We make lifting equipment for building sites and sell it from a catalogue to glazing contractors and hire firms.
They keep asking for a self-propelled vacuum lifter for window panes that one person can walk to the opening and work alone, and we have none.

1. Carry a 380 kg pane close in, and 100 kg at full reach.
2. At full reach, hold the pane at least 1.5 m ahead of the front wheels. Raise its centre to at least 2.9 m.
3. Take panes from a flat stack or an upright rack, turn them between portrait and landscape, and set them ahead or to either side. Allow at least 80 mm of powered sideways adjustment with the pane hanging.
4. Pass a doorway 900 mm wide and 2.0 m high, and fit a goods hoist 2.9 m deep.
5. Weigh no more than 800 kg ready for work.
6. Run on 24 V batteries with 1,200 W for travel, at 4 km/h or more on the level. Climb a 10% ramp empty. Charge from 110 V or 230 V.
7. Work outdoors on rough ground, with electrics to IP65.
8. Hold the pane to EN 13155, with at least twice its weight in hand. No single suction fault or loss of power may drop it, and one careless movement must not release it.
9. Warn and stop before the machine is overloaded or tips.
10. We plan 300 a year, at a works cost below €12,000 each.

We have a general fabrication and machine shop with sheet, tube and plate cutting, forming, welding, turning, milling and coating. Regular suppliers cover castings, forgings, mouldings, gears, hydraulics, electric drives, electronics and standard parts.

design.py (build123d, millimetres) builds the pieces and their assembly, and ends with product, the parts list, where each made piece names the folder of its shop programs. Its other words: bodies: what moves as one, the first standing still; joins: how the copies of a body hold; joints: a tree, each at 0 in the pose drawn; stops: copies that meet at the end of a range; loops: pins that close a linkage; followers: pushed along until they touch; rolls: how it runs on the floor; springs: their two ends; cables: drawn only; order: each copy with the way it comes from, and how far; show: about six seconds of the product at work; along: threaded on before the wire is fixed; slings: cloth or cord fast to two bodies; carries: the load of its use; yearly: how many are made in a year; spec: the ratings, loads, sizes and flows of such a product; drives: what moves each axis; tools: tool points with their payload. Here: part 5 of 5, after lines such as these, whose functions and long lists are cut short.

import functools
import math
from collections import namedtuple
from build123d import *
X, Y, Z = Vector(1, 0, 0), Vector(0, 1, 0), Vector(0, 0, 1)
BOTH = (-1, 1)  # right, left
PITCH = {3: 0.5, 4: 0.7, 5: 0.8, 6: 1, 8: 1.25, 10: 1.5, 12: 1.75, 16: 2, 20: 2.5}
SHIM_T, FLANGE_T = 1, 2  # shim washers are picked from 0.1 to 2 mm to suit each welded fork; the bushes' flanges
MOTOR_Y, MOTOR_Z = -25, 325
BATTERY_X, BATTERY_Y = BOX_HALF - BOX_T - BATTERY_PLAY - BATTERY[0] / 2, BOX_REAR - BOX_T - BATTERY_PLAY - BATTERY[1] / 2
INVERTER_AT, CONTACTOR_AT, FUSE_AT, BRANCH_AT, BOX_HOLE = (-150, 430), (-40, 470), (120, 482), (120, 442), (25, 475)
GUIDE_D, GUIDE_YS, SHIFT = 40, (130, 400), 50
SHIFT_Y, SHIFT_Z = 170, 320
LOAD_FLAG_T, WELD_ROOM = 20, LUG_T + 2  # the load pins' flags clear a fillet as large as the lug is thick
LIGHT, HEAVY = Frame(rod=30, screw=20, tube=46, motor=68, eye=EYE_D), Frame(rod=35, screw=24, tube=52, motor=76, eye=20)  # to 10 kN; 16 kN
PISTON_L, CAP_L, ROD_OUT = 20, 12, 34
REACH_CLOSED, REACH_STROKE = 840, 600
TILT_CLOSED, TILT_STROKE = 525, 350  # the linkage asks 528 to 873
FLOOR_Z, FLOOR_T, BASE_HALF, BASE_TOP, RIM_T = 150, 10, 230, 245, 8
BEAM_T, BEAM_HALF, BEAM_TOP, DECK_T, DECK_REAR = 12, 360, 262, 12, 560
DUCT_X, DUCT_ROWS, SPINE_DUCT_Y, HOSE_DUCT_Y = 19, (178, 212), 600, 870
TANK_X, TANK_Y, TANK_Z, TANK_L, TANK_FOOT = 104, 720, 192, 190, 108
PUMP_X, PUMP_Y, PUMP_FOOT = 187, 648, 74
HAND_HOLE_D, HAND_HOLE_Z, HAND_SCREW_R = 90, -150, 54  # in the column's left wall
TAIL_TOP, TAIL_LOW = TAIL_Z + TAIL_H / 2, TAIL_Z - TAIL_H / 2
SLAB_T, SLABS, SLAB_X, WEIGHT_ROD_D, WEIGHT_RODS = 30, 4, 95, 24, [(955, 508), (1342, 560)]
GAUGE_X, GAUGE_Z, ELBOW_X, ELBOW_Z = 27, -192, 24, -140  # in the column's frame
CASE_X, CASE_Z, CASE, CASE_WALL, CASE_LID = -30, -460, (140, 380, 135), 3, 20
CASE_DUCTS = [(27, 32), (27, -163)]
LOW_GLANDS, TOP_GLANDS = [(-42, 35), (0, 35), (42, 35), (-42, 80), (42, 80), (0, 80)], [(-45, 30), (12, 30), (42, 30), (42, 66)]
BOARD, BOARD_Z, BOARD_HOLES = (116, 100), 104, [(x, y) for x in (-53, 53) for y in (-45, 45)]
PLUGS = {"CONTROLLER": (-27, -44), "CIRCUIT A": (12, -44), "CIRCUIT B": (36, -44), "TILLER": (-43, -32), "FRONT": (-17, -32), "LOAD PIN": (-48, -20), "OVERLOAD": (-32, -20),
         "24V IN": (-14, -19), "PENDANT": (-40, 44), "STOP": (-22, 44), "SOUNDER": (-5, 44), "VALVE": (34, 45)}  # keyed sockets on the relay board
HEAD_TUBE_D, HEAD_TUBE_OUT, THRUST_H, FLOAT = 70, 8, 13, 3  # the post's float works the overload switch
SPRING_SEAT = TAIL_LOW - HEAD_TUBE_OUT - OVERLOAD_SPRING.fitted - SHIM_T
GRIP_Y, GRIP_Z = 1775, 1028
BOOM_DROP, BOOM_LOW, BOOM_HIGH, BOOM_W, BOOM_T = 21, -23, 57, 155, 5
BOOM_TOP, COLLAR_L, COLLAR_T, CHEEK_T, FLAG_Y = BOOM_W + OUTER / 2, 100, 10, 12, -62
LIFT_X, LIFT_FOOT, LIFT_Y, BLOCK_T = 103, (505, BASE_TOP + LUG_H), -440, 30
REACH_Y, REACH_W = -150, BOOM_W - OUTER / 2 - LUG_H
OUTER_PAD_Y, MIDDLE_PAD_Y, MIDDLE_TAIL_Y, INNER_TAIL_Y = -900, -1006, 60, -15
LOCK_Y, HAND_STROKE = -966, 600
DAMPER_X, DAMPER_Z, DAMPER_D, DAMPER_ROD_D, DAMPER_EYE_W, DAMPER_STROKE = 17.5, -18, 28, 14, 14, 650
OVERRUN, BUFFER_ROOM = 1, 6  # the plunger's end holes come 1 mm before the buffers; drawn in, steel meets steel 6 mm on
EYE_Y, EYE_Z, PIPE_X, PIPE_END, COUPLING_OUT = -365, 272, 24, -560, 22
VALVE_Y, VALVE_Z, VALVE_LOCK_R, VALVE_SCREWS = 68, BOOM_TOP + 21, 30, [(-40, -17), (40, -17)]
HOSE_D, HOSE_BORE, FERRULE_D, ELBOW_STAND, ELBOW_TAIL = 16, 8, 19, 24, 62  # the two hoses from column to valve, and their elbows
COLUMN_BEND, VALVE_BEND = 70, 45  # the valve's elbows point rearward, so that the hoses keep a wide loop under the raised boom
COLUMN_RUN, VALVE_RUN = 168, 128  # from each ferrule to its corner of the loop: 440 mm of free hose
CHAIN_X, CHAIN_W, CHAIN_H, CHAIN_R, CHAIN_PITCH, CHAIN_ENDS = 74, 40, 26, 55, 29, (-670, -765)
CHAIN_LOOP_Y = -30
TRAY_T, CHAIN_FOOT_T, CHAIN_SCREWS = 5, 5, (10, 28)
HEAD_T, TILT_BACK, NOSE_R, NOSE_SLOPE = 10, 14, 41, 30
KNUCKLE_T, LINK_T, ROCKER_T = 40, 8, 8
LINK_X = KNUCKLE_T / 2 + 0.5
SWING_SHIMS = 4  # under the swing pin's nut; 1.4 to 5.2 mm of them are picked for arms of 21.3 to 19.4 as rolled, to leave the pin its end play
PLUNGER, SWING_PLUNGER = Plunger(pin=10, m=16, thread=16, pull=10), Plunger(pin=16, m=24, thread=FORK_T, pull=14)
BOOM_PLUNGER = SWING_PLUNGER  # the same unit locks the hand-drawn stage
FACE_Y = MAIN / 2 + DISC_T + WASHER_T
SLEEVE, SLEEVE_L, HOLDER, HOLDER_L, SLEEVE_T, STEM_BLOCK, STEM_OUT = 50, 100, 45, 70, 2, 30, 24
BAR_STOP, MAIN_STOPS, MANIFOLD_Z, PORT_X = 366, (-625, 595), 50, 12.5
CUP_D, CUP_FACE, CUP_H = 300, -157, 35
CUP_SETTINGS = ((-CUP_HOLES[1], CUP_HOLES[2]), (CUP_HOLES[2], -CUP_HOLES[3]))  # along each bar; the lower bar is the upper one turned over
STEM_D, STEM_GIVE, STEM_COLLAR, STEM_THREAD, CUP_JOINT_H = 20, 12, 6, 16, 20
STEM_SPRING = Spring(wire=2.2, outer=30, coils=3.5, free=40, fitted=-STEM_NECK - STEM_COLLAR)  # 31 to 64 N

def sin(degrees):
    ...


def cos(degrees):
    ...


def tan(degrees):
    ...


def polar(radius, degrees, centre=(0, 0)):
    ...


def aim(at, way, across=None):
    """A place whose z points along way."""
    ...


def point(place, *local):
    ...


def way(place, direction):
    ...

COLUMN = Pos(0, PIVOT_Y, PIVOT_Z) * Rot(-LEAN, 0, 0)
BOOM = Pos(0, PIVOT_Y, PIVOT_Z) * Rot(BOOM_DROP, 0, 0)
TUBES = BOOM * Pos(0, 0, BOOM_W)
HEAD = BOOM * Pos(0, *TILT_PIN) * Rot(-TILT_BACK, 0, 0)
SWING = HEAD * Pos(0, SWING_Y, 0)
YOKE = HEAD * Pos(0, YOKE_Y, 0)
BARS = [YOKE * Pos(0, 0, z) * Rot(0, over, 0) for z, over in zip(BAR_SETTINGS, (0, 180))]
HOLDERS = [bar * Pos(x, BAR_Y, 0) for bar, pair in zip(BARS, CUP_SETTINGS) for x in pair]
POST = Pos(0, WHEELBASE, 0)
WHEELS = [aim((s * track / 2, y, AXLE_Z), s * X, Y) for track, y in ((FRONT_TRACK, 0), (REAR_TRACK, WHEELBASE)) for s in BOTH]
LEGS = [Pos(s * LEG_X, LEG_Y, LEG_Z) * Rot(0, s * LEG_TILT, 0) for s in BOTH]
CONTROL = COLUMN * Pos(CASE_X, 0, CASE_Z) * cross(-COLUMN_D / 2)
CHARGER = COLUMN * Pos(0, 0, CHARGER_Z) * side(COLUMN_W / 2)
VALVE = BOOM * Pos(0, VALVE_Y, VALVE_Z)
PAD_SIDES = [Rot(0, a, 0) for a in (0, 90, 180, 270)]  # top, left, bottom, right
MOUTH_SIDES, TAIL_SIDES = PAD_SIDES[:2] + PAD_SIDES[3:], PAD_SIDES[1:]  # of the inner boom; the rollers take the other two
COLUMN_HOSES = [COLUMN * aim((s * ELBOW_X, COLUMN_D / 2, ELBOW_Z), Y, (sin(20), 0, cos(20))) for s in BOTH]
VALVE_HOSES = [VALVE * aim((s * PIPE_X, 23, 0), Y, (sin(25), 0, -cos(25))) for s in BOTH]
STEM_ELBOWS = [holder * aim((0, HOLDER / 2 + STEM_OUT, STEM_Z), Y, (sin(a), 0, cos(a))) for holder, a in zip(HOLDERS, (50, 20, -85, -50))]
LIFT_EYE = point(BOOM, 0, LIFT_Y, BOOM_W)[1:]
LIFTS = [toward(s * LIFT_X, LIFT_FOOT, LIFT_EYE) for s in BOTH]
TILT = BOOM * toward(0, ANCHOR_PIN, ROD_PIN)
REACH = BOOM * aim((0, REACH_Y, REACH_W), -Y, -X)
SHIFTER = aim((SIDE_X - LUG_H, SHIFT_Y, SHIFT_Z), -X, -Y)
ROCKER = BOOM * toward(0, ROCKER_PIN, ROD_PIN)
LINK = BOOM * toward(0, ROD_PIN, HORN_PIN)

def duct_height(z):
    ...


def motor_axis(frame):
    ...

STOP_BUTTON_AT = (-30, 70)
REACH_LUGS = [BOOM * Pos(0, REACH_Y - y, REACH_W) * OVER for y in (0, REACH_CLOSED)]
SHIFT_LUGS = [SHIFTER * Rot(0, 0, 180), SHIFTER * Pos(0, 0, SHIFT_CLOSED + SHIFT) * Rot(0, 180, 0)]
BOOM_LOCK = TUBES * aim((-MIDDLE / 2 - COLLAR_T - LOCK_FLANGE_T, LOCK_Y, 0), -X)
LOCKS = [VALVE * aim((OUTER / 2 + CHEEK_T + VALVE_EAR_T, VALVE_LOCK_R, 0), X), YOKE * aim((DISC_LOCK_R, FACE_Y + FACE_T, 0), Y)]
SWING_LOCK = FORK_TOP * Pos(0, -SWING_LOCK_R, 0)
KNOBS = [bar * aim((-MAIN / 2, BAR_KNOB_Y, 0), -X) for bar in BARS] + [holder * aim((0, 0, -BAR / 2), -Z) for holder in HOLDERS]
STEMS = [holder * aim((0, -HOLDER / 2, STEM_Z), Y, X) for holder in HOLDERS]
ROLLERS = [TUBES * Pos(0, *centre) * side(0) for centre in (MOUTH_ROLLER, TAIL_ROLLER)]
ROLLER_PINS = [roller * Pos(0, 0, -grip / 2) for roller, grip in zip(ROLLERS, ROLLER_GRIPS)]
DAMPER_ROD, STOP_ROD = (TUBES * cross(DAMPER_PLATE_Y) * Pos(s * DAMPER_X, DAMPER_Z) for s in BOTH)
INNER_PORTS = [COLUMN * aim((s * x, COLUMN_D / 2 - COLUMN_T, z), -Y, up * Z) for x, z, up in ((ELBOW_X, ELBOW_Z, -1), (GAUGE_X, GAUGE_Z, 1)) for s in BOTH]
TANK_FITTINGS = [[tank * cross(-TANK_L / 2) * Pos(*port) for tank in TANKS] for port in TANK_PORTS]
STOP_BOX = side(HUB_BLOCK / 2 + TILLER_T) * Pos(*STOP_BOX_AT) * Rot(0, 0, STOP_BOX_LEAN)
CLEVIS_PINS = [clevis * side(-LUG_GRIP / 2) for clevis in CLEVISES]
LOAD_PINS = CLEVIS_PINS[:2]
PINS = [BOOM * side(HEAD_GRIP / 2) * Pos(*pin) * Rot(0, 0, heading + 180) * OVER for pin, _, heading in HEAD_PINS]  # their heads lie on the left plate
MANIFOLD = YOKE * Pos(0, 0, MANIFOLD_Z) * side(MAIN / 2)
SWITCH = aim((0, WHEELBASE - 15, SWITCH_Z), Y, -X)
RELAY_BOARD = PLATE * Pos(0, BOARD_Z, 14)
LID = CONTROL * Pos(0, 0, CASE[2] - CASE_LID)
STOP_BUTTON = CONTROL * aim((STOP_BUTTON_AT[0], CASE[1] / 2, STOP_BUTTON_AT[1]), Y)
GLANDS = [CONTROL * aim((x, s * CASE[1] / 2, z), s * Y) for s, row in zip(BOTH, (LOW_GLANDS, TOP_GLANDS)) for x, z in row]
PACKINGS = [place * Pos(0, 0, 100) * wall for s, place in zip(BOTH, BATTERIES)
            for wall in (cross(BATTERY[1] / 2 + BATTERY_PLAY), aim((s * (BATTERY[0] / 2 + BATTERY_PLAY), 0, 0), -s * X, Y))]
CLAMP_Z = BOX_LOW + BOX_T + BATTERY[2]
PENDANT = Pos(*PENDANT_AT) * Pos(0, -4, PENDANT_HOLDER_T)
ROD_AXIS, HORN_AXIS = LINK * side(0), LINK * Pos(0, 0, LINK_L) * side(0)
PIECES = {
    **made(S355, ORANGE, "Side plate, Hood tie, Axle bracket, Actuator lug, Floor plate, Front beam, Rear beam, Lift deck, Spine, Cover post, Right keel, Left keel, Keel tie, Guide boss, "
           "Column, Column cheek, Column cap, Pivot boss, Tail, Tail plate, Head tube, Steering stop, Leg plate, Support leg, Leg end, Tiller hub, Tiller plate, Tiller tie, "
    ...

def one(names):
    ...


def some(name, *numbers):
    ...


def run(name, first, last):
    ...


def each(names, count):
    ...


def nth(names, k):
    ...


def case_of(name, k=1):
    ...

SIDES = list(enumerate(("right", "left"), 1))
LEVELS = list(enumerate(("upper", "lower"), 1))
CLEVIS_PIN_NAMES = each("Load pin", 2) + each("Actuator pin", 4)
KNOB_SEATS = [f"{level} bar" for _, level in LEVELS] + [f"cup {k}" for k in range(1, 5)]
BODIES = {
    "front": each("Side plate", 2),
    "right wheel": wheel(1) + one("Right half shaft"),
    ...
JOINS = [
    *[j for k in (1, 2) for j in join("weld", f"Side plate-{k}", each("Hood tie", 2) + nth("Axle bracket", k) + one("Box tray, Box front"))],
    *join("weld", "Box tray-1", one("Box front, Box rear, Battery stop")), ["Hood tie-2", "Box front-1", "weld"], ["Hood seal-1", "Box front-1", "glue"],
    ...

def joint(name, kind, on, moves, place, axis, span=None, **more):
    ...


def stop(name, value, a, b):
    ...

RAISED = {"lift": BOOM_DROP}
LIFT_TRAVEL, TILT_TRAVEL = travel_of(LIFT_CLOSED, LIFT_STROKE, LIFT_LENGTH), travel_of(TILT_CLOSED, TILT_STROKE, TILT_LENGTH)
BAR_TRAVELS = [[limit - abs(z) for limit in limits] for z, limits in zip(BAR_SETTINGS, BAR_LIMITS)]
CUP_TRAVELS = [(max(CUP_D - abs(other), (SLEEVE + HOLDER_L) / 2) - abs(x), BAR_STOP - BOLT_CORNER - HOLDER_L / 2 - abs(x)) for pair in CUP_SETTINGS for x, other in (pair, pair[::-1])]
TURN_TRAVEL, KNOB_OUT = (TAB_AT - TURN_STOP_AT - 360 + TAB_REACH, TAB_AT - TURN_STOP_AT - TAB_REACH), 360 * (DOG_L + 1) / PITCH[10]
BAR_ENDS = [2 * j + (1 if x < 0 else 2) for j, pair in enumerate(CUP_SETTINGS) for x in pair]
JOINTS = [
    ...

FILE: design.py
    joint("hand extension", "slide", "middle boom", "inner boom", TUBES * Pos(0, MIDDLE_PAD_Y, 0), -Y, (-OVERRUN, HAND_STROKE + OVERRUN), after={**RAISED, "boom lock": BOOM_PLUNGER.pull},
        holds_by=one("Boom plunger pin, Inner boom")),
    joint("mouth roller", "hinge", "middle boom", "mouth roller", ROLLERS[0], Z),
    joint("tail roller", "hinge", "inner boom", "tail roller", ROLLERS[1], Z),
    joint("tilt", "hinge", "inner boom", "knuckle", HEAD, -X, (-90 - TILT_BACK, 45 - TILT_BACK), after=RAISED),
    joint("tilt case", "hinge", "inner boom", "tilt case", TILT, X, (-2, 8)),
    joint("tilt rod", "slide", "tilt case", "tilt rod", TILT * Pos(0, 0, TILT_CLOSED - ROD_OUT), Z, TILT_TRAVEL),
    joint("rocker", "hinge", "inner boom", "rocker", ROCKER, X, (-22, 73)),
    *[joint(f"{hand} link", "hinge", "rocker", f"{hand} link", LINK * Pos(BOTH[k - 1] * (LINK_X + LINK_T / 2), 0, 0), X, (-25, 25)) for k, hand in SIDES],
    joint("swing", "hinge", "knuckle", "fork", SWING, Z, (-90, 90), after={**RAISED, "swing lock": SWING_PLUNGER.pull}, holds_by=one("Swing plunger pin, Quadrant")),
    joint("rotation", "hinge", "fork", "yoke", YOKE * Pos(0, FACE_Y, 0), Y, TURN_TRAVEL, after={**RAISED, "rotation lock": PLUNGER.pull}, holds_by=["Plunger pin-2", "Index disc-1"]),
    *[joint(f"{level} bar", "slide", "yoke", f"{level} bar", BARS[k - 1], Z, BAR_TRAVELS[k - 1], after={**RAISED, f"{level} bar knob": KNOB_OUT}, holds_by=[f"Star knob-{k}", "Main tube-1"])
      for k, level in LEVELS],
    *[joint(f"cup {k + 1}", "slide", f"{LEVELS[k // 2][1]} bar", f"cup {k + 1}", HOLDERS[k], math.copysign(1, x) * X, CUP_TRAVELS[k], after={f"cup {k + 1} knob": KNOB_OUT},
        holds_by=[f"Star knob-{k + 3}", f"Crossbar-{k // 2 + 1}"])
      for k, x in enumerate(sum(CUP_SETTINGS, ()))],
    *[joint(f"{seat} knob", "screw", seat, f"{seat} knob", place, Z, (0, 11 * 360), pitch=PITCH[10], comes_out=True) for seat, place in zip(KNOB_SEATS, KNOBS)],
    *[joint(f"stem {k}", "slide", f"cup {k}", f"stem {k}", place * Pos(0, 0, HOLDER / 2), Z, (0, STEM_GIVE)) for k, place in enumerate(STEMS, 1)],
    joint("vacuum valve", "hinge", "boom", "valve lever", VALVE, X, (0, 90), after={"valve lock": PLUNGER.pull}, holds_by=["Plunger pin-1", "Valve lever-1"]),
    *[joint(name, "slide", on, name, LOCKS[k], Z, (0, PLUNGER.pull), holds_by=nth("Plunger pin, Index plunger", k + 1))
      for k, (name, on) in enumerate((("valve lock", "boom"), ("rotation lock", "fork")))],
    joint("boom lock", "slide", "middle boom", "boom lock", BOOM_LOCK, Z, (0, BOOM_PLUNGER.pull), holds_by=one("Boom plunger pin, Boom plunger")),
    joint("swing lock", "slide", "fork", "swing lock", SWING_LOCK, Z, (0, SWING_PLUNGER.pull), holds_by=one("Swing plunger pin, Swing plunger")),
]

STOPS = [
    stop("side shift", -SHIFT, "Guide boss-1", "Side plate-1"), stop("side shift", SHIFT, "Guide boss-3", "Side plate-2"),
    stop("steering.turn", -90, "Tiller plate-2", "Steering stop-2"), stop("steering.turn", 90, "Tiller plate-1", "Steering stop-1"),
    stop("steering.slide", -FLOAT, "Tiller hub-1", "Head tube-1"), stop("steering.slide", 0, *one("Thrust bearing lower ring, Thrust bearing upper ring")),
    stop("thrust cup", 0, *one("Thrust cup, Head tube")),
    *[stop(f"{hand} leg", value, f"Leg stop pin-{k}", f"Leg plate-{k + 1}") for k, hand in SIDES for value in (0, 90)],
    stop("extension", 0, "Reach actuator rod-1", "Reach actuator tube-1"), stop("extension", REACH_STROKE, "Reach actuator rod-1", "Reach actuator cap-1"),
    stop("hand extension", -OVERRUN, "Stop block-1", "Boom buffer-1"), stop("hand extension", HAND_STROKE + OVERRUN, "Stop block-1", "Boom buffer-2"),
    stop("swing", -90, "Upper fork-1", "Swing stop screw-1"), stop("swing", 90, "Upper fork-1", "Swing stop screw-2"),
    *[stop("rotation", value, *one("Index disc, Turn stop screw")) for value in TURN_TRAVEL],
    *[stop(f"stem {k}", value, *nth(f"{piece}, Stem block", k)) for k in range(1, 5) for value, piece in ((0, "Stem nut"), (STEM_GIVE, "Cup stem"))],
    *[stop("vacuum valve", value, "Valve lever-1", "Vacuum valve-1") for value in (0, 90)],
    *[stop(f"{level} bar", value, f"Bar sleeve-{k}", other) for k, level in LEVELS for value, other in zip(BAR_TRAVELS[k - 1], (one("Index disc, Yoke eye")[k - 1], f"Main stop bolt-{3 - k}"))],
    *[stop(f"cup {k + 1}", CUP_TRAVELS[k][1], f"Holder sleeve-{k + 1}", f"Bar stop bolt-{end}") for k, end in enumerate(BAR_ENDS)],
]

LOOPS = [
    *[{"between": [f"{hand} lift rod", "boom"], "at": (BOTH[k - 1] * LIFT_X, *LIFT_EYE), "axis": tuple(X)} for k, hand in SIDES],
    {"between": ["shift rod", "chassis"], "at": point(SHIFT_LUGS[1], 0, 0, 0), "axis": tuple(Y)},
    {"between": ["reach rod", "middle boom"], "at": point(REACH_LUGS[1], 0, 0, 0), "axis": tuple(X)},
    {"between": ["tilt rod", "rocker"], "at": point(ROD_AXIS, 0, 0, 0), "axis": tuple(X)},
    *[{"between": [f"{hand} link", "knuckle"], "at": point(HORN_AXIS, 0, 0, BOTH[k - 1] * (LINK_X + LINK_T / 2)), "axis": tuple(X)} for k, hand in SIDES],
]


def put(copies, direction=None, travel=120, place=Location()):
    return {"put": copies, **({"from": way(place, direction), "travel": travel} if direction is not None else {})}


def path(copies, *moves):
    return {"put": copies, "path": [tuple(move) for move in moves]}


def both(right, left, travel=120, place=Location()):
    """From the right and from the left."""
    return [put(right, -X, travel, place), put(left, X, travel, place)]


def group(name, *steps):
    return {"group": name, "steps": list(steps)}


def along(copies, places, travel=60, direction=Z):
    """Each copy along the z of its own place."""
    return [put([copy], direction, travel, place) for copy, place in zip(copies, places)]


def actuator_group(name, k=1):
    return group(f"{name} actuator {k}", put(case_of(name, k) + nth(f"{name} actuator rod", k)))


def pin_and_nut(pin, its_nut, place, travel=90):
    return [put([pin], -Z, travel, place), put([its_nut], Z, 40, place)]


def clevis_pin(k, *onward):
    """onward: the circlip's further way out, where it is shut in."""
    place = CLEVIS_PINS[k - 1]
    return [put([CLEVIS_PIN_NAMES[k - 1]], -Z, 72 if k != 3 else 130, place), path([f"Pin circlip-{k}"], way(place, (80 if k == 3 else 22) * Z), *onward)]


def round_tube(name, first, count, travel, faces=PAD_SIDES):
    """Onto the faces of a boom, count copies to a face."""
    return [put(run(name, first + k * count, first + (k + 1) * count - 1), Z, travel, TUBES * face) for k, face in enumerate(faces)]


def copies_in(name, groups):
    steps = next(step["steps"] for step in groups if step["group"] == name)
    return [copy for step in steps for item in step["put"] for copy in (copies_in(item[1:], groups) if item[0] == "@" else [item])]


def drawn_out(stage, groups, *steps):
    """The stage stands 200 mm out while pads, shims and roller go into the mouth round it."""
    return [{**step, "aside": {copy: way(BOOM, -200 * Y) for copy in copies_in(stage, groups)}} for step in steps]


WELDING = [
    group("battery box", put(one("Box tray")), put(one("Battery stop"), Z, 300), put(one("Box front"), -Y), put(one("Box rear"), Y)),
    group("front frame", put(one("Side plate")), put(each("Hood tie", 2) + one("Axle bracket"), X), put(nth("Side plate", 2), X), put(nth("Axle bracket", 2), -Z, 150),
          put(some("Actuator lug", 9, 10), Z, 260), put(["@battery box"], Z, 300)),
    group("nose", put(one("Keel tie")), *both(one("Right keel"), one("Left keel")), *both(some("Guide boss", 1, 2), some("Guide boss", 3, 4)), put(some("Actuator lug", 11, 12), Z)),
    group("column", put(one("Column")), put(each("Column cheek", 2), Z, 120, COLUMN), put(one("Pivot boss"), X, 160), put(one("Column cap"), Z, 160, COLUMN)),
    group("tail", put(one("Tail")), put(one("Head tube"), Z, 220), put(one("Tail plate"), Y), put(each("Steering stop", 2), Z)),

    group("chassis frame", put(one("Floor plate")), put(["@column"], Z), put(one("Rear beam"), Z), *both(one("Spine"), nth("Spine", 2), 220), put(one("Front beam"), -Y),
    put(each("Cover post", 4), Z),
          put(one("Lift deck"), Z), *both(one("Base rim"), nth("Base rim", 2), 220), put(each("Actuator lug", 4), Z), put(["@nose"], -Y), put(["@tail"], Y),
              put(each("Leg plate", 4), Y, 500)),
    *[group(f"mudguard {k}", put(nth("Mudguard", k)), put(nth("Mudguard flange", k), -BOTH[k - 1] * X)) for k in (1, 2)],
    *[group(f"leg {k}", put(nth("Support leg", k)), put(nth("Leg end", k), Y), put(nth("Roller", k), Y), put(nth("Roller screw", k), Y)) for k in (1, 2)],
    group("post", put(one("Steering post")), put(one("Rear axle"), X, 260), put(one("Post seal"), Z, 420), put(one("Thrust bearing lower ring, Thrust bearing upper ring"), Z, 420),
          put(one("Thrust cup"), Z, 420), put(one("Spring shim"), Z, 420), put(one("Overload spring"), Z, 420)),
    group("tiller arm", put(one("Tiller hub")), put(one("Tiller plate"), -X), put(one("Tiller tie"), X), put(nth("Tiller plate", 2), X)),
    group("outer boom", put(one("Outer boom")), put(one("Outer collar"), -Y, 140, BOOM), put(one("Boom end"), Y, 60, BOOM),
    *both(one("Boom cheek, Lift block"), nth("Boom cheek, Lift block", 2)),
          put(one("Chain tray"), Z, 140, BOOM), put(one("Boom eye, Saddle strap"), Z, 120, BOOM), put(one("Valve ear"), X), put(some("Actuator lug", 5, 6), -Z, 220, BOOM)),
    group("middle boom", put(one("Middle boom")), put(one("Middle collar"), -Y, 140, BOOM), put(some("Actuator lug", 7, 8) + each("Roller ear", 2), -Z, 80, BOOM), put(one("Damper plate"), Y, 40, BOOM),
          put(one("Lock boss"), -X, 40), *round_tube("Wide shim", 5, 1, 40), *round_tube("Wide tail pad", 1, 1, 40), *round_tube("Tail pad screw with thread lock", 1, 4, 40)),
    *[group(f"boom roller {k}", put(nth("Boom roller", k)), *both(nth("Needle bearing", 2 * k - 1), nth("Needle bearing", 2 * k), 40)) for k in (1, 2)],
    *[group(f"head side {k}", put(nth("Head plate", k)), put(nth("Anchor boss", k), -BOTH[k - 1] * X)) for k in (1, 2)],
    group("stop rod", put(one("Stop rod")), *[put([copy], Z, 30, STOP_ROD) for copy in nth("Boom buffer", 2) + one("Buffer washer, Buffer bolt with thread lock")]),
    group("inner boom", put(one("Inner boom")), put(one("Stop block"), Y, 60, BOOM), put(one("Head web"), -Y, 60, BOOM),
          put(["@head side 1"], -X), put(one("Head tie"), X), put(["@head side 2"], X), put(one("Chain bracket"), X),
          put(["@stop rod"], -Y, 1250, BOOM), put(one("Boom buffer"), Y, 30, BOOM), put(one("Boom damper, Boom damper rod"), -Y, 1250, BOOM),
          *[path([sleeve], way(BOOM, -30 * Y), -s * DAMPER_X * X, way(BOOM, -80 * Y)) for s, sleeve in zip(BOTH, one("Short damper sleeve, Long damper sleeve"))],
          put(one("Head bolt"), X, 140), put(one("Head bolt nut"), -X, 40), put(["@boom roller 2"], Y, 80, BOOM), *pin_and_nut("Tail roller pin-1", "Roller circlip-2", ROLLER_PINS[1], 100),
          *round_tube("Narrow shim", 4, 1, 40, TAIL_SIDES), *round_tube("Narrow tail pad", 1, 1, 40, TAIL_SIDES), *round_tube("Tail pad screw with thread lock", 17, 4, 40, TAIL_SIDES)),
    group("pivot pin", put(one("Pivot pin")), put(one("Pin flag"), -X)),
    group("pendant holder", put(one("Pendant holder")), put(one("Holder lug"), -Z)),
    group("rocker", put(one("Rocker hub")), *both(one("Rocker"), nth("Rocker", 2)), *both(one("Rocker bush"), nth("Rocker bush", 2)), *both(one("Rocker shim"), nth("Rocker shim", 2))),
    group("knuckle", put(one("Knuckle")), put(one("Tilt boss"), X), put(one("Swing block"), -Y, 60, HEAD), put(one("Quadrant"), -Y, 120, HEAD),
          *both(one("Tilt bush"), nth("Tilt bush", 2), 40), *both(one("Tilt shim"), nth("Tilt shim", 2), 40), put(one("Swing bush"), -Z, 40, HEAD), put(nth("Swing bush", 2), Z, 40, HEAD),
          put(each("Swing stop screw", 2), Z, 40, HEAD), put(one("Swing washer"), -Z, 40, HEAD), put(nth("Swing washer", 2), Z, 40, HEAD)),
    group("fork", put(one("Face plate")), put(one("Spindle housing"), Y, 80, HEAD), put(one("Upper fork, Lower fork"), Y, 60, HEAD),
          put(one("Spindle bush"), Y, 200, HEAD), put(nth("Spindle bush", 2) + one("Turn stop screw"), -Y, 40, HEAD), put(nth("Index plunger, Plunger pin", 2), Y, 60, HEAD)),
    group("yoke", put(one("Main tube")), put(one("Index disc"), Y, 60, HEAD), put(one("Spindle"), Y, 60, HEAD), put(one("Yoke eye, Hose manifold"), X), put(each("Manifold screw", 2), X, 80),
          put(one("Yoke washer"), Y, 100, HEAD)),
    *[group(f"bar {k}", put(nth("Bar sleeve", k)), put(nth("Crossbar", k), -Y, 60, HEAD), put(nth("Weld nut", k), Z, 60, KNOBS[k - 1])) for k in (1, 2)],
    *[group(f"holder {k}", put(nth("Holder sleeve", k)), put(nth("Stem block", k), Z, 60, HOLDERS[k - 1]), put(nth("Weld nut", k + 2), Z, 60, KNOBS[k + 1]),
            put(nth("Stem bush", 2 * k - 1), -Y, 30, HEAD), put(nth("Stem bush", 2 * k), Y, 30, HEAD), put(nth("Stem spring", k), -Y, 30, HEAD), put(nth("Cup stem", k), -Y, 110, HEAD),
            put(nth("Stem nut", k), Y, 40, HEAD), put(nth("Stem elbow", k), Y, 40, HEAD), put(nth("Cup joint", k), -Y, 30, HEAD)) for k in range(1, 5)],
]

INNER_STAGE = group("inner stage", put(["@middle boom"]), put(["@inner boom"], -Y, 1170, BOOM),
    *drawn_out("inner boom", WELDING, put(["@boom roller 1"], -Z, 80, BOOM), *pin_and_nut("Mouth roller pin-1", "Roller circlip-1", ROLLER_PINS[0], 100), put(each("Narrow mouth pad", 3), -Y, 80, BOOM),
               put(each("Narrow shim", 3), -Y, 80, BOOM)),
    *round_tube("Pad dowel", 9, 2, 22, MOUTH_SIDES), *round_tube("Dowel keeper", 5, 1, 22, MOUTH_SIDES), *round_tube("Mouth pad screw with thread lock", 9, 2, 22, MOUTH_SIDES),
    put(each("Boom stop screw with thread lock", 2), Y, 40, BOOM), put(one("Boom plunger, Boom plunger pin"), -X, 50))

UNITS = [
    *[actuator_group(name) for name in ("Shift", "Reach", "Tilt", "Lift")], actuator_group("Lift", 2),
    group("transaxle", put(one("Transaxle case, Traction motor, Traction brake, Right half shaft, Left half shaft"))),
    group("front body", put(["@front frame"]), put(one("Grommet"), -Y, 30), put(one("Traction inverter, Main contactor, Main fuse, Branch fuses"), -Y, 450),
          put(each("Wall screw", 10), -Y, 80), put(["@Shift actuator 1"], -Z, 320), *clevis_pin(5), put(["@transaxle"], -Z, 300), put(each("Axle bolt", 4), -Z)),
    *[group(f"hub {k}", put(nth("Rear hub", k)), put(nth("Hub bearing inner ring, Hub bearing outer ring", 2 * k - 1), -Z, 40, WHEELS[k + 1]),
    put(nth("Hub spacer", k), Z, 90, WHEELS[k + 1]),
            put(nth("Hub bearing inner ring, Hub bearing outer ring", 2 * k), Z, 40, WHEELS[k + 1])) for k in (1, 2)],
    group("control lid", put(one("Control lid")), put(one("Sounder, Main switch, Charge meter"), Z, 60, LID), put(each("Panel nut", 2) + one("Meter nut"), -Z, 60, LID)),
    INNER_STAGE,
    group("telescope", put(["@outer boom"]), put(["@inner stage"], -Y, 1100, BOOM),
          *drawn_out("inner stage", [*WELDING, INNER_STAGE], put(each("Wide mouth pad", 4), -Y, 80, BOOM), put(each("Wide shim", 4), -Y, 80, BOOM)),
          *round_tube("Pad dowel", 1, 2, 22), *round_tube("Dowel keeper", 1, 1, 22), *round_tube("Mouth pad screw with thread lock", 1, 2, 22),
          put(["@Reach actuator 1"], -Z, 300, BOOM), *clevis_pin(3), *clevis_pin(4)),
    group("fork and yoke", put(["@fork"]), put(["@yoke"], -Y, 120, HEAD), put(nth("Yoke washer", 2), Y, 200, HEAD), put(one("Spindle cap"), Y, 200, HEAD), put(one("Spindle bolt"), Y, 340, HEAD),
          put(nth("Head nut", 3), -Y, 40, HEAD)),
    *[group(f"link {k}", put(nth("Tilt link", k)), put(some("Link bush", 2 * k - 1, 2 * k), X, 40)) for k in (1, 2)],
]

ORDER = [
    *WELDING, *UNITS,
    put(["@chassis frame"]), *both(some("Guide bush", 1, 2), some("Guide bush", 3, 4), 60), *both(one("Pivot bush"), nth("Pivot bush", 2), 60),
    *both(one("Pivot shim"), nth("Pivot shim", 2), 20), put(one("Post bush"), -Z, 60), put(nth("Post bush", 2), Z, 60),
    put(one("Front beam grommet"), -Y, 20), path(one("Rear beam grommet"), 20 * Y, 120 * Z),
    *[path(nth("Spine grommet, Hose grommet", k), BOTH[k - 1] * 22 * X, 120 * Z) for k in (1, 2)],
    path(each("Duct grommet", 4), way(COLUMN, -20 * Y), 120 * Z - 20 * Y), put(each("Vacuum tank, Vacuum pump", 2), Z, 160), put(each("Foot screw with thread lock", 8), Z),
    put(each("Check valve, Vacuum switch, Warning switch", 2), -Y, 10), put(each("Vacuum filter", 2), Y, 10),
    put(each("Base cover", 2), Z, 60), put(each("Cover screw with thread lock", 4), Z, 40),
    put(["@front body"], Z, 300), put(each("Guide bar", 2), X, 480), *both(some("End washer", 1, 3), some("End washer", 2, 4), 40),
    *both(some("End bolt with thread lock", 1, 3), some("End bolt with thread lock", 2, 4), 40), *clevis_pin(6, -70 * Z, -42 * Y, -200 * Z),
    *[path([f"Battery packing-{k}"], way(place, 20 * Z), 200 * Z) for k, place in enumerate(PACKINGS, 1)],
    put(each("Battery", 2), Z, 320), put(one("Clamp rod"), Z, 300), put(one("Battery clamp"), Z), put(one("Clamp nut"), Z, 60), put(one("Box lid"), Z, 40),
    put(["@post"], -Z, 380), put(["@tiller arm"], Z, 180), put(one("Tiller bolt"), -X, 130), put(one("Tiller nut"), X, 40),
    put(one("Switch bracket"), Z, 60, COLUMN * aim((0, 0, 0), Y + 3 * Z)), put(each("Bracket washer", 2), Y, 20, COLUMN), put(each("Bracket screw with thread lock", 2), Y, 30, COLUMN),
    put(one("Overload switch, Switch plunger"), Z, 140), put(each("Switch screw", 2), Y, 50),
    put(one("Tiller head, Right grip, Left grip, Throttle, Belly pad") + each("Rocker key", 2), Y, 150), *both(some("Tiller screw", 1, 2), some("Tiller screw", 3, 4), 40),
    put(one("Tiller stop box, Tiller stop button"), X, 40), put(each("Stop box screw", 2), X, 80),
    *both(["@hub 1"], ["@hub 2"]), *both(one("Hub collar"), nth("Hub collar", 2), 50), *both(one("Hub nut"), nth("Hub nut", 2), 50),
    *both(["@mudguard 1"], ["@mudguard 2"], 200), *both(some("Mudguard bolt with thread lock", 1, 2), some("Mudguard bolt with thread lock", 3, 4), 30),
    *[step for k in range(1, 5) for step in (put(nth("Tyre, Rim", k), Z, 220, WHEELS[k - 1]), put(run("Wheel bolt with thread lock", 4 * k - 3, 4 * k), Z, 100, WHEELS[k - 1]))],
    *[step for k, leg in enumerate(LEGS, 1) for step in (put([f"@leg {k}"], Y, 130), put(nth("Leg pin", k), Z, 110, leg), put(nth("Pin circlip", k + 6), -Z, 30, leg),
                                                         put(nth("Leg stop pin", k), Z, 80, leg), put(nth("Leg lock pin", k), Z, 100, leg))],
    *[put(nth("Vacuum gauge, Gauge dial", k), Y, 20, COLUMN) for k in (1, 2)], put(each("Bulkhead elbow", 2), Y, 20, COLUMN),
    *[path(nth(name, k), way(COLUMN, -20 * Y), way(COLUMN, (0, -35, HAND_HOLE_Z - z)), 120 * X) for name, z in (("Gauge coupling", GAUGE_Z), ("Gauge tee", ELBOW_Z)) for k in (1, 2)],
    put(one("Column cover"), X, 40), put(each("Column cover screw with thread lock", 4), X, 40), put(one("Charger"), X), put(each("Charger screw with nylon patch", 2), X, 60),
    put(one("Control case"), Z, 60, CONTROL), put(one("Mounting plate"), Z, 130, CONTROL), put(each("Case screw", 4), Z, 130, CONTROL),
    put(each("Actuator driver", 3) + one("Safety controller, Tilt sensor") + each("Board spacer", 4), Z, 130, CONTROL),
    put(each("Driver screw", 10) + one("Relay board"), Z, 130, CONTROL), put(each("Board screw with thread lock", 4), Z, 130, CONTROL),
    put(one("Stop button base, Emergency stop button"), Z, 60, STOP_BUTTON),
    path(nth("Panel nut", 3), way(CONTROL, -36 * Y), way(CONTROL, 100 * Z)), put(each("Case grommet", 2), Z, 130, CONTROL),
    put(each("Cable gland", len(LOW_GLANDS)), -Y, 20, CONTROL), put(run("Cable gland", len(LOW_GLANDS) + 1, len(GLANDS)), Y, 20, CONTROL),
    put(["@control lid"], Z, 60, CONTROL), put(each("Lid screw", 4), Z, 40, CONTROL),
    put(["@telescope"], Z, 350, BOOM), put(["@pivot pin"], -X, 200), put(one("Keeper bolt with thread lock"), -X, 40), put(["@pendant holder"], -X),
    put(one("Holder bolt with thread lock"), -X, 40), put(one("Pendant"), Y, 240),
    *[path([f"@Lift actuator {k}"], way(BOOM, 48 * Y), BOTH[k - 1] * 200 * X) for k in (1, 2)], *clevis_pin(1, 350 * Z, -400 * X), *clevis_pin(2, 350 * Z, 400 * X),
    *both(one("Lift screw"), nth("Lift screw", 2)),
    put(each("Weight rod", 2), X, 300), *both(some("Weight spacer", 1, 3), some("Weight spacer", 2, 4), 200),
    *[step for k in range(SLABS) for step in both(nth("Counterweight", 2 * k + 1), nth("Counterweight", 2 * k + 2), 160)],
    *both(some("End washer", 5, 7), some("End washer", 6, 8), 40), *both(some("End bolt with thread lock", 5, 7), some("End bolt with thread lock", 6, 8), 40),
    put(one("Vacuum valve, Valve lever"), Z, 80, BOOM), put(each("Valve screw", 2), Z, 60, BOOM), put(one("Index plunger, Plunger pin"), X, 50),
    put(each("Hose elbow", 2), Y, 20, BOOM),
    put(each("Vacuum pipe", 2), -Y, 460, BOOM), put(each("Pipe coupling", 2), -Y, 25, BOOM), put(one("Cable chain"), X), *[path(nth("Chain screw", k), way(BOOM, 35 * Z), 150 * X) for k in (1, 2)],
    put(some("Chain screw", 3, 4), Z, 60, BOOM),
    put(["@rocker"], Z, 250, ROCKER), *pin_and_nut("Rocker pin-1", "Rocker nut-1", PINS[1], 150), put(["@knuckle"], -Y, 200, HEAD), *pin_and_nut("Tilt pin-1", "Head nut-1", PINS[2], 150),
    put(["@link 1", "@link 2"], Z, 200, BOOM), *pin_and_nut("Horn pin-1", "Circlip-2", HORN_AXIS), put(["@Tilt actuator 1"], Z, 200, BOOM),
    *pin_and_nut("Anchor pin-1", "Anchor nut-1", PINS[0], 140), *pin_and_nut("Rod pin-1", "Circlip-1", ROD_AXIS, 100), put(each("Keeper screw", 3), X, 20),
    put(["@fork and yoke"], -Y, 160, HEAD), put(one("Swing pin"), Z, 180, HEAD), *[put([copy], -Z, 40, HEAD) for copy in each("Swing shim", SWING_SHIMS)[::-1]],
    put(nth("Head nut", 2), -Z, 40, HEAD), put(nth("Keeper screw", 4), Z, 40, HEAD),
    put(one("Swing plunger, Swing plunger pin"), Z, 50, HEAD),
    *along(["@bar 1", "@bar 2"], BARS, 360), put(each("Main stop bolt", 2), X, 70), put(each("Stop nut", 2), -X, 20), put(one("Main tube plug"), -Z, 20, HEAD),
    put(nth("Main tube plug", 2), Z, 20, HEAD),
    *[put([f"@holder {k + 1}"], math.copysign(1, x) * X, 240, HOLDERS[k]) for k, x in enumerate(sum(CUP_SETTINGS, ()))],
    *along(each("Star knob", 6), KNOBS, 30),
    *[step for k, bar in enumerate(BARS) for step in (put(run("Bar stop bolt", 2 * k + 1, 2 * k + 2), Z, 60, bar), put(run("Stop nut", 2 * k + 3, 2 * k + 4), -Z, 20, bar),
                                                      *both(nth("Crossbar plug", 2 * k + 1), nth("Crossbar plug", 2 * k + 2), 20, bar))],
    *[put(nth("Suction cup, Cup plate", k), -Y, 40, HEAD) for k in range(1, 5)],
    path(one("Hood seal"), -20 * Y, 40 * Z), path(one("Hood"), -70 * Y, 30 * Z), put(some("Hood screw with thread lock", 1, 2), Z, 30), put(some("Hood screw with thread lock", 3, 4), -Z, 30),
]


def on(body, place, *corners):
    return [(body, Vector(point(place, *corner))) for corner in corners]


def lead(d, finish, *runs, radius=None):
    """A cable or hose along the corners of its runs, with each corner rounded."""
    corners = [corner for part in runs for corner in part]
    legs = [b[1] - a[1] for a, b in zip(corners, corners[1:])]
    halves = [0] + [tan(a.get_angle(b) / 2) for a, b in zip(legs, legs[1:])] + [0]
    fits = [leg.length / (a + b + 1e-6) for leg, a, b in zip(legs, halves, halves[1:])]
    through = [(*corners[0], legs[0])]
    for k, (body, corner) in enumerate(corners[1:-1]):
        back = halves[k + 1] * min(radius or 4 * d, fits[k], fits[k + 1])
        through += [(body, corner + leg.normalized() * (s * back), leg) for s, leg in zip(BOTH, legs[k:])]
    through.append((*corners[-1], legs[-1]))
    through = [a for a, b in zip(through, through[1:]) if (a[1] - b[1]).length > d / 2] + through[-1:]
    return {"d": d, "finish": finish, "through": [[body, tuple(spot), tuple(heading.normalized())] for body, spot, heading in through]}


def front(*corners):
    return on("front", Location(), *corners)


def chassis(*corners):
    return on("chassis", Location(), *corners)


def in_column(*corners):
    return on("chassis", COLUMN, *corners)


def in_case(*corners):
    return on("chassis", CONTROL, *corners)


def into_gland(k, outside=45, inside=22):
    return on("chassis", GLANDS[k], (0, 0, 25 + outside), (0, 0, -inside))


def plug(name, high):
    """Down from a height in the case into a socket of the relay board."""
    x, y = PLUGS[name]
    return in_case((x, BOARD_Z + y, high)) + on("chassis", RELAY_BOARD, (x, y, 7))


def to_column(x, y, dx=0):
    """From the front body, under the battery box and through both beams, into the column's upper duct."""
    z = duct_height(DUCT_ROWS[1])
    return front((x, y, 252)) + chassis((x / 2 + dx, 402, 250), (x / 2 + dx, 462, 200), (x / 2 + dx, 600, 200)) + in_column((x + dx, -150, z), (x + dx, -28, z))


def through_chain(x):
    """From the chain's fixed end, round its loop, to its end on the head."""
    low = BOOM_TOP + TRAY_T + CHAIN_H / 2 + 4
    rear = CHAIN_LOOP_Y + CHAIN_R
    return on("boom", BOOM, (x, rear, low), (x, rear, low + 2 * CHAIN_R)) + on("inner boom", BOOM, (x, CHAIN_ENDS[1] - 60, low + 2 * CHAIN_R))


def feed_hose(finish, s, turn_y, lift, *loop):
    x = CHAIN_X + s * 10.8
    start = on("boom", BOOM, (s * PIPE_X, PIPE_END - COUPLING_OUT, VALVE_Z), (s * PIPE_X, turn_y, VALVE_Z + lift), (x, turn_y, VALVE_Z + 1))
    head = on("inner boom", BOOM, (x, -1010, 325), (x, -1180, 200), (x + 12, -1250, 20))
    return lead(10, finish, start, through_chain(x), head, on("yoke", YOKE, *loop), on("yoke", MANIFOLD, (s * PORT_X, 0, 190), (s * PORT_X, 0, 58)), radius=110)


def cup_hose(finish, k, port, *corners):
    x, up = port
    tail, knee = Vector(sin(80), 0, cos(80)), Vector(0, 0, 16)
    return lead(10, finish, on("yoke", MANIFOLD, (x, up * 26, 28), (x, up * 80, 28)), on("yoke", YOKE, *corners),
        on(f"cup {k + 1}", STEM_ELBOWS[k], knee + tail * 90, knee + tail * 30), radius=90)


def from_elbow(body, place, bend, straight):
    """From the mouth of an elbow's ferrule, straight on."""
    tail, knee = Vector(sin(bend), 0, cos(bend)), Vector(0, 0, ELBOW_STAND)
    return on(body, place, knee + tail * ELBOW_TAIL, knee + tail * (ELBOW_TAIL + straight))


def valve_hose(k):
    return lead(HOSE_D, RUBBER, from_elbow("chassis", COLUMN_HOSES[k], COLUMN_BEND, COLUMN_RUN), from_elbow("boom", VALVE_HOSES[k], VALVE_BEND, VALVE_RUN)[::-1], radius=220)


def coil(a, b, turns, radius):
    """Corners of a coiled cord between two points."""
    place, length = aim(a, Vector(b) - Vector(a)), math.dist(a, b)
    return [corner for k in range(4 * turns) for corner in on("boom" if k < 2 else "chassis", place, (*polar(radius * math.sqrt(2), 90 * k), length * k / 4 / turns))]


RUBBER, RED_LEAD, BLUE_LEAD, GREY_LEAD = "black rubber", "#c8283c plastic", "#2c56a0 plastic", "dark grey plastic"
POST_Y, STUD_Z, DRIVER_TOP = BATTERY_Y - 55, INVERTER_AT[1] + 45, CASE_WALL + 4 + 44
CIRCUITS = ("CIRCUIT A", "CIRCUIT B")
DUCT_IN = [(CASE_X + x, CASE_Z + z) for x, z in CASE_DUCTS]
TIE_X, TIE_Y, TIE_Z = 80, -42, -50  # the boom's leads are tied to its cheeks close by the pivot, and hang slack from there to the control case

# Supply: 24 V from two 12 V 90 Ah batteries in series, through the 125 A fuse; 25 mm2 leads.
#   Power rail, 24 V 125 A, behind the contactor: the traction inverter (66 A at 1,200 W, peak 150 A; three phases, 12 N m brake and Hall encoder by leads of their own),
#     and through the 50 A fuse and the trunk cable's 6 mm2 cores three drivers with two 20 A channels each, at 20% duty. Each actuator has a channel of its own:
#     right and left lift (12.5 A each, kept level by their encoders) on driver 1, reach (11 A) and side shift (5 A) on driver 2, tilt (13 A) on driver 3.
#     Each actuator's lead has two 1.5 mm2 motor cores and those of its Hall encoder and end switches; its brake holds without current.
#   Control rail, 24 V, through the 15 A fuse and the trunk's 1.5 mm2 cores: charger, charge meter, and by the main switch the relay board (4.3 A) with four fuses:
#     F1, F2 (3 A): one pump each (1.5 A), which its tank's vacuum switch runs through K1 or K2. F3 (3 A): controller, both load pins, tilt sensor, contactor coil, K3, sounder. F4 (1 A): pendant, tiller head.
#   Warning rail, 9 V 30 mA, from the cell on the board: with the valve at suck, K3 sounds the alarm if either tank is above -0.6 bar, a lead breaks or the 24 V fail.
#     The controller then bars the lift; it also watches the cell.
#   Commands: pendant, tiller head, load pins, tilt sensor, drivers and inverter share one CAN bus with the safety controller, which gives the drivers their enable, direction and speed.
#   Stop: each button, on the case and on the tiller, has two contacts. One loop opens the contactor, the other takes the controller's enable; either cuts all drives, and the pumps run on.
#   Overload: each lift stands on a load pin, and the left pin's lead loops on from the right one. The controller adds the two, so that neither the lifts' mismatch nor a swung head's twist counts.
#     It trips when the sum passes 110% of the chart for the encoders' boom angle and reach (18.9 kN, level and drawn in) or one pin alone 11 kN; the switch over the steering post, before the machine tips.
#     Any trip sounds the alarm and stops travel, lift and all outward moves; the boom can still be drawn in.
#   Lean: past the tilt sensor's limit the controller sounds the alarm and stops travel and raising; the boom can still be lowered.
#   Cores that loop on are drawn to the drivers' terminal strips only, and the ties that hold the leads to column and boom are not drawn
CABLES = [
    # batteries, fuse, contactor, inverter, transaxle
    lead(9, RUBBER, front(*[(s * (BATTERY_X - 120), POST_Y, CLAMP_Z + z) for s, z in ((-1, 16), (-1, 45), (1, 45), (1, 16))])),
    lead(9, RED_LEAD, front((BATTERY_X + 112, POST_Y + 3, 507), (230, 320, 512), (25, 320, 514), (25, 268, 480), (25, 168, 480), (95, 168, FUSE_AT[1]), (95, 207, FUSE_AT[1]))),
    lead(9, RUBBER, front((-BATTERY_X - 112, POST_Y + 3, 507), (-230, 320, 512), (16, 320, 512), (16, 272, 472), (16, 122, 472), (-114, 122, STUD_Z), (-114, 180, STUD_Z))),
    lead(9, RED_LEAD, front((145, 207, FUSE_AT[1]), (145, 143, 490), (-28, 143, 490), (-28, 175, 470))),
    lead(9, RED_LEAD, front((-52, 175, 470), (-52, 146, 455), (-132, 146, 455), (-132, 180, STUD_Z))),
    *[lead(9, RUBBER, front((-150 - 18 * k, 180, STUD_Z), (-150 - 18 * k, 90 - 14 * k, 470), (20 + 20 * k, 42, 440 + 12 * k), (20 + 20 * k, 42, MOTOR_Z + 32))) for k in range(3)],
    lead(6, GREY_LEAD, front((124, MOTOR_Y + 52, MOTOR_Z), (124, 75, MOTOR_Z), (124, 75, 410), (-118, 75, 410), (-118, 190, 440))),
    lead(6, GREY_LEAD, front((40, MOTOR_Y + 84, MOTOR_Z), (40, 95, MOTOR_Z), (40, 95, 395), (-138, 95, 395), (-138, 190, 425))),
    lead(4, GREY_LEAD, front((-63, 215, 470), (-82, 215, 470), (-102, 215, 462))),
    # front body to the control case
    lead(12, RUBBER, front((110, 226, 424), (110, 226, 385), (19, 226, 330)), to_column(19, 226), in_column((DUCT_IN[1][0] + 4.5, -28, DUCT_IN[1][1])),
        in_case((31.5, -163, DRIVER_TOP + 16), (31.5, -100, DRIVER_TOP + 5)), radius=37),
    lead(4, RED_LEAD, front((158, 226, FUSE_AT[1]), (186, 226, FUSE_AT[1]), (186, 226, 450), (158, 226, 450))),
    lead(6, RED_LEAD, front((-17, 226, 450), (20, 226, 442), (82, 226, 442))),
    lead(6, RUBBER, front((-102, 235, 400), (92, 235, 400), (92, 235, 424))),
    lead(8, RUBBER, on("shift case", SHIFTER, (0, 72, 262)), front((-112, SHIFT_Y, 392), (-112, 160, 444), (-50, 165, 438), (-20, 226, 425), (-23, 226, 330)), to_column(-23, 226),
    in_column((DUCT_IN[1][0] - 6.5, -28, DUCT_IN[1][1])),
         in_case((20.5, -163, 80), (16, -112, 80), (16, -112, DRIVER_TOP))),
    lead(6, GREY_LEAD, front((-120, 220, 360), (-120, 226, 345), (-14, 234, 335)), to_column(-14, 234), in_column((-14, -28, -520), (-3, -28, DUCT_IN[0][1] - 7)),
        in_case((27, 25, 76)), plug("FRONT", 76)),
    # pumps, vacuum switches and tanks
    *[wire for k, s in enumerate(BOTH) for wire in (
        lead(5, RUBBER, chassis((s * (PUMP_X - 27), SPINE_DUCT_Y, 166), (s * 84, SPINE_DUCT_Y, 166), (s * 64, SPINE_DUCT_Y, 187), (s * 30, SPINE_DUCT_Y, 187)),
             in_column((s * 23, -120, duct_height(DUCT_ROWS[0])), (s * 23, -58, duct_height(DUCT_ROWS[0])), (s * 38, -46, -880), (s * 38, -46, -520), (-3 + s * 7, -44, DUCT_IN[0][1] - 3)),
             in_case((27 + s * 7, 29, 60)), plug(CIRCUITS[k], 60)),
        lead(4, GREY_LEAD, chassis((s * (TANK_X - 28), SPINE_DUCT_Y + 6, 182), (s * 68, SPINE_DUCT_Y + 6, 197), (s * 38, SPINE_DUCT_Y + 6, 197)),
             in_column((s * 15, -120, duct_height(DUCT_ROWS[0])), (s * 15, -50, duct_height(DUCT_ROWS[0])), (s * 38, -36, -890), (s * 38, -36, -510), (-3 + s * 3, -36, DUCT_IN[0][1] + 7 - 4 * k)),
             in_case((27 + s * 3, 39 - 4 * k, 50)), plug(CIRCUITS[k], 50)),
        lead(4, GREY_LEAD, on("chassis", TANK_FITTINGS[1][k], (0, 0, 36), (0, 0, 52)), on("chassis", TANK_FITTINGS[2][k], (0, 0, 52), (0, 0, 36))),
        lead(6, "clear", chassis((s * (PUMP_X - 33), PUMP_Y - 30, 217), (s * 131, 618, 220), (s * 143, 570, 222)), on("chassis", TANK_FITTINGS[0][k], (0, 0, 55), (0, 0, 26))),
        lead(8, (BLUE_LEAD, RED_LEAD)[k], chassis((s * TANK_X, TANK_Y + TANK_L / 2 + 28, TANK_Z), (s * TANK_X, HOSE_DUCT_Y, TANK_Z), (s * 12, HOSE_DUCT_Y, TANK_Z)),
             in_column((s * ELBOW_X, 46, -760), (s * ELBOW_X, 6, -300)), on("chassis", INNER_PORTS[k], (0, 0, 63), (0, 0, 30))),
        lead(4, "clear", on("chassis", INNER_PORTS[k], (14, 0, 19), (20, 0, 19)), on("chassis", INNER_PORTS[k + 2], (20, 0, 19), (14, 0, 19))))],
    # in the control case
    *[lead(5, RED_LEAD, in_case((a, b, DRIVER_TOP), (a, b, DRIVER_TOP + 18), (c, d, DRIVER_TOP + 18), (c, d, DRIVER_TOP))) for a, b, c,
        d in ((14, -92, -14, -92 - 20), (48, -92, 48, -40), (-48, -92, -48, -40))],
    lead(4, RED_LEAD, in_case((44, -14, DRIVER_TOP), (44, -14, 76), (38, 15, 76), (38, 15, CASE[2] - 40))),
    lead(4, RED_LEAD, in_case((27, 15, CASE[2] - 32)), plug("24V IN", CASE[2] - 32)),
    lead(4, GREY_LEAD, in_case((32, -118, CASE[2] - 30), (32, -60, CASE[2] - 30), (38, 4, CASE[2] - 30))),
    lead(4, GREY_LEAD, in_case((11, 140, CASE[2] - 22)), plug("SOUNDER", CASE[2] - 22)),
    lead(4, GREY_LEAD, in_case((STOP_BUTTON_AT[0] + 11, 166, STOP_BUTTON_AT[1]), (2, 166, STOP_BUTTON_AT[1]), (4, 136, 62)), plug("STOP", 52)),
    lead(7, GREY_LEAD, in_case((-27, -8, DRIVER_TOP), (-27, -8, 76)), plug("CONTROLLER", 76)),
    lead(4, GREY_LEAD, in_case((-45, 33, CASE_WALL + 24), (-45, 33, 67), (-45, -8, 67), (-45, -8, DRIVER_TOP))),
    # actuators
    *[lead(8, RUBBER, on(f"{hand} lift case", LIFTS[k - 1], (0, 72, 262), (0, 72, 305), (0, 135, 305)), chassis((BOTH[k - 1] * 80, 680, 410)), into_gland(k + 2, 50, 22),
           in_case((BOTH[k - 1] * 8 - 30, -106, 80), (BOTH[k - 1] * 8 - 30, -106, DRIVER_TOP))) for k, hand in SIDES],
    lead(8, RUBBER, on("reach case", REACH, (0, 72, 262)), on("boom", BOOM, (0, -448, REACH_W - 72), (-50, -448, REACH_W - 72), (-49, -270, 5), (-TIE_X, -200, 20), (-TIE_X, TIE_Y, TIE_Z)),
    chassis((-150, 1020, 975), (-150, 915, 925)), into_gland(7, 42, 16),
         in_case((8, 130, 72), (0, -40, 86), (44, -116, 80), (44, -116, DRIVER_TOP))),
    lead(8, RUBBER, in_case((20, -26, DRIVER_TOP), (20, -26, 78), (42, 130, 70)), into_gland(8, 55, 24)[::-1], chassis((130, 935, 945)),
         on("boom", BOOM, (TIE_X, TIE_Y, TIE_Z - 40), (TIE_X, TIE_Y, 50), (TIE_X, -190, 150), (116, -250, 228), (124, -730, 226), (CHAIN_X, -730, VALVE_Z + 1)), through_chain(CHAIN_X),
             on("tilt case", TILT, (CHAIN_X, 62, 305), (0, motor_axis(HEAVY), 305), (0, motor_axis(HEAVY), 262)), radius=CHAIN_R),
    # charger, overload switch, load pins, valve switch, tiller, pendant
    lead(7, RUBBER, on("chassis", CHARGER, (-30, -95, 24), (-30, -150, 24)), in_column((64, -50, -560), (64, -95, -735)), into_gland(2, 55, 20),
        in_case((52, -140, 62), (52, -120, DRIVER_TOP))),
    lead(7, RUBBER, on("chassis", SWITCH, (45, 15, 15), (76, 15, 15)), chassis((-66, 1170, 790)), in_column((-58, 50, -300), (-58, -30, -450), (-58, -45, -730)), into_gland(0, 55, 20),
         in_case((-58, -150, 66), (-58, 60, 66)), plug("OVERLOAD", 66)),
    lead(5, RUBBER, on("chassis", LOAD_PINS[0], (0, 0, -LOAD_FLAG_T), (0, 0, -50)), chassis((-170, 640, 300), (-60, 700, 340)), into_gland(5, 45, 22), in_case((-6, -130, 96), (-48, 30, 92)),
         plug("LOAD PIN", 92)),
    lead(5, RUBBER, on("chassis", LOAD_PINS[0], (0, -18, -LOAD_FLAG_T), (0, -18, -45)), chassis(*[(s * 172, DECK_REAR - 8, BASE_TOP + 3) for s in BOTH]),
         on("chassis", LOAD_PINS[1], (0, 0, -45), (0, 0, -LOAD_FLAG_T))),
    lead(4, RUBBER, on("boom", VALVE, (0, -37, -2), (0, -52, -12)), on("boom", BOOM, (78, 16, BOOM_TOP + 6), (TIE_X, 10, 150), (TIE_X, TIE_Y + 12, 50), (TIE_X, TIE_Y + 12, TIE_Z - 50)), chassis((140, 925, 925)),
         into_gland(9, 45, 16), plug("VALVE", 66)),
    lead(9, RUBBER, on("tiller", Location(), (0, GRIP_Y - 215, GRIP_Z - 10), (0, 1466, 1004), (0, 1395, 800), (0, 1310, 790)), chassis((-80, 1275, 790), (-85, 1130, 690)),
         in_column((-72, -20, -480), (-72, -62, -750)), into_gland(1, 70, 24), in_case((0, -135, 68), (-43, -20, 80)), plug("TILLER", 80), radius=45),
    lead(5, RUBBER, on("tiller", STOP_BOX, (0, 30, 20), (0, 62, 20)), on("tiller", Location(), (16, 1428, 940), (16, 1462, 1006), (16, GRIP_Y - 215, GRIP_Z - 10))),
    lead(4, "#ddd4b0 plastic", on("boom", PENDANT, (0, 130, 12), (0, 165, 5)), coil((-125, 1315, 1085), (-100, 1262, 840), 16, 12.5),
        chassis((-105, 1150, 740), (-120, 975, 800), (-120, 945, 935)), into_gland(6, 45, 16), in_case((-60, 168, 60)), plug("PENDANT", 62), radius=60),
    # vacuum: two circuits, each to a diagonal pair of cups
    valve_hose(0), valve_hose(1),
    feed_hose(RED_LEAD, 1, -750, 0, (110, 130, -130), (200, 60, -215), (290, 25, -130)),
    feed_hose(BLUE_LEAD, -1, -780, 14, (75, 120, -180), (170, 50, -260), (280, 10, -150)),
    cup_hose(RED_LEAD, 0, (PORT_X, 1), (46, 95, 300), (30, 70, 560), (-60, 45, 520)),
    cup_hose(BLUE_LEAD, 1, (-PORT_X, 1), (52, -11, 248), (370, 25, 262), (380, 35, 460)),
    cup_hose(BLUE_LEAD, 2, (-PORT_X, -1), (90, 60, -230), (115, 90, -460), (-60, 55, -440)),
    cup_hose(RED_LEAD, 3, (PORT_X, -1), (88, 0, -190), (20, -50, -345), (150, -25, -358), (260, 30, -345), (410, 35, -380), (420, 35, -480)),
]

product = {
    "name": "Self-propelled vacuum glazing robot, 380 kg, outdoor high lifter",
    "yearly": 300,
    "pieces": PIECES,
    "bodies": BODIES,
    "joins": JOINS,

    "joints": JOINTS,
    "stops": STOPS,
    "loops": LOOPS,
    "followers": [{"joint": "overload", "between": one("Switch plunger, Steering post"), "toward": -1},
                  {"joint": "thrust cup", "between": one("Thrust bearing upper ring, Thrust bearing lower ring"), "toward": -1}],
    "springs": [{"copy": "Overload spring-1", "from": ["thrust cup", point(POST, 0, 0, SPRING_SEAT + SHIM_T)], "to": ["chassis", point(POST, 0, 0, TAIL_LOW - HEAD_TUBE_OUT)]},
                *[{"copy": f"Stem spring-{k}", "from": [f"stem {k}", point(place, 0, 0, -STEM_SPRING.fitted)], "to": [f"cup {k}", point(place, 0, 0, 0)]} for k, place in enumerate(STEMS, 1)]],
    "slings": [["Cable chain-1", "boom", "inner boom"]],
    "rolls": {"along": [0, -1, 0], "wheels": [[f"{name} wheel", f"Tyre-{k}"] for k, name in enumerate(("right", "left", "right rear", "left rear"), 1)]},
    "drives": [
        *[{"joint": f"{hand} wheel", "by": ["Traction motor-1", f"{hand.capitalize()} half shaft-1"], "rated": 85, "peak": 200, "speed": 390, "brake": True,
           "with": f"{other} wheel"} for hand, other in (("right", "left"), ("left", "right"))],  # one motor and one brake, through the differential
        {"joint": "side shift", "by": one("Shift actuator motor, Shift actuator rod"), "rated": 4500, "peak": 5400, "speed": 8, "brake": True},
        # Two actuators of 10 kN share the lift, and "by" names the right one. Their lever is 445 mm or more up to a level boom, and falls to 260 at the top, where 380 kg ask 9.1 kN of each
        {"joint": "lift", "by": one("Lift actuator motor, Lift actuator rod"), "rated": 8900, "peak": 10700, "speed": 1.5, "brake": True},
        {"joint": "extension", "by": one("Reach actuator motor, Reach actuator rod"), "rated": 6800, "peak": 8200, "speed": 15, "brake": True},
        {"joint": "tilt", "by": one("Tilt actuator motor, Tilt actuator rod"), "rated": 2100, "peak": 2500, "speed": 3, "brake": True},  # 16 kN on 135 mm, the least lever with the pane upright
    ],
    "tools": [{"on": "Main tube-1", "at": point(YOKE, 0, CUP_FACE, 0), "payload_kg": 380}],  # 380 kg with the boom drawn in, 100 kg fully out
    "carries": [{"on": each("Cup plate", 4), "newtons": 3730}],
    "cables": CABLES,
    "order": ORDER,
    "show": [
        {"move": {"roll": 400, "lift": BOOM_DROP, "tilt": -TILT_BACK}, "seconds": 1.4},
        {"move": {"rotation lock": PLUNGER.pull, "swing lock": SWING_PLUNGER.pull, "boom lock": BOOM_PLUNGER.pull}, "seconds": 0.2},
        {"move": {"rotation": 90, "swing": 45, "hand extension": 300, "steering.turn": 35}, "seconds": 1.1},
        {"move": {"rotation lock": 0, "boom lock": 0, "swing": 0, "steering.turn": 0}, "seconds": 0.6},
        {"move": {"swing lock": 0, "lift": 62, "tilt": -55, "extension": 450}, "seconds": 1.8},
        {"move": {"side shift": SHIFT, "extension": REACH_STROKE}, "seconds": 0.7},
        {"move": {"valve lock": PLUNGER.pull}, "seconds": 0.2},
        {"move": {"vacuum valve": 90}, "seconds": 0.4},
    ],
    "spec": {"grams": 717000, "size": [820, None, None], "volts": 24, "watts": 1200, "ip": 65, "use": "outdoor",
             "flows": [{"of": "air", "bar": 0.8, "in": point(VALVE, s * PIPE_X, 13, 0), "out": point(VALVE, s * PIPE_X, -20, 0), "open": {"vacuum valve": 0},
                 "shut": {"vacuum valve": 90}, "bore": 6} for s in BOTH]},
}
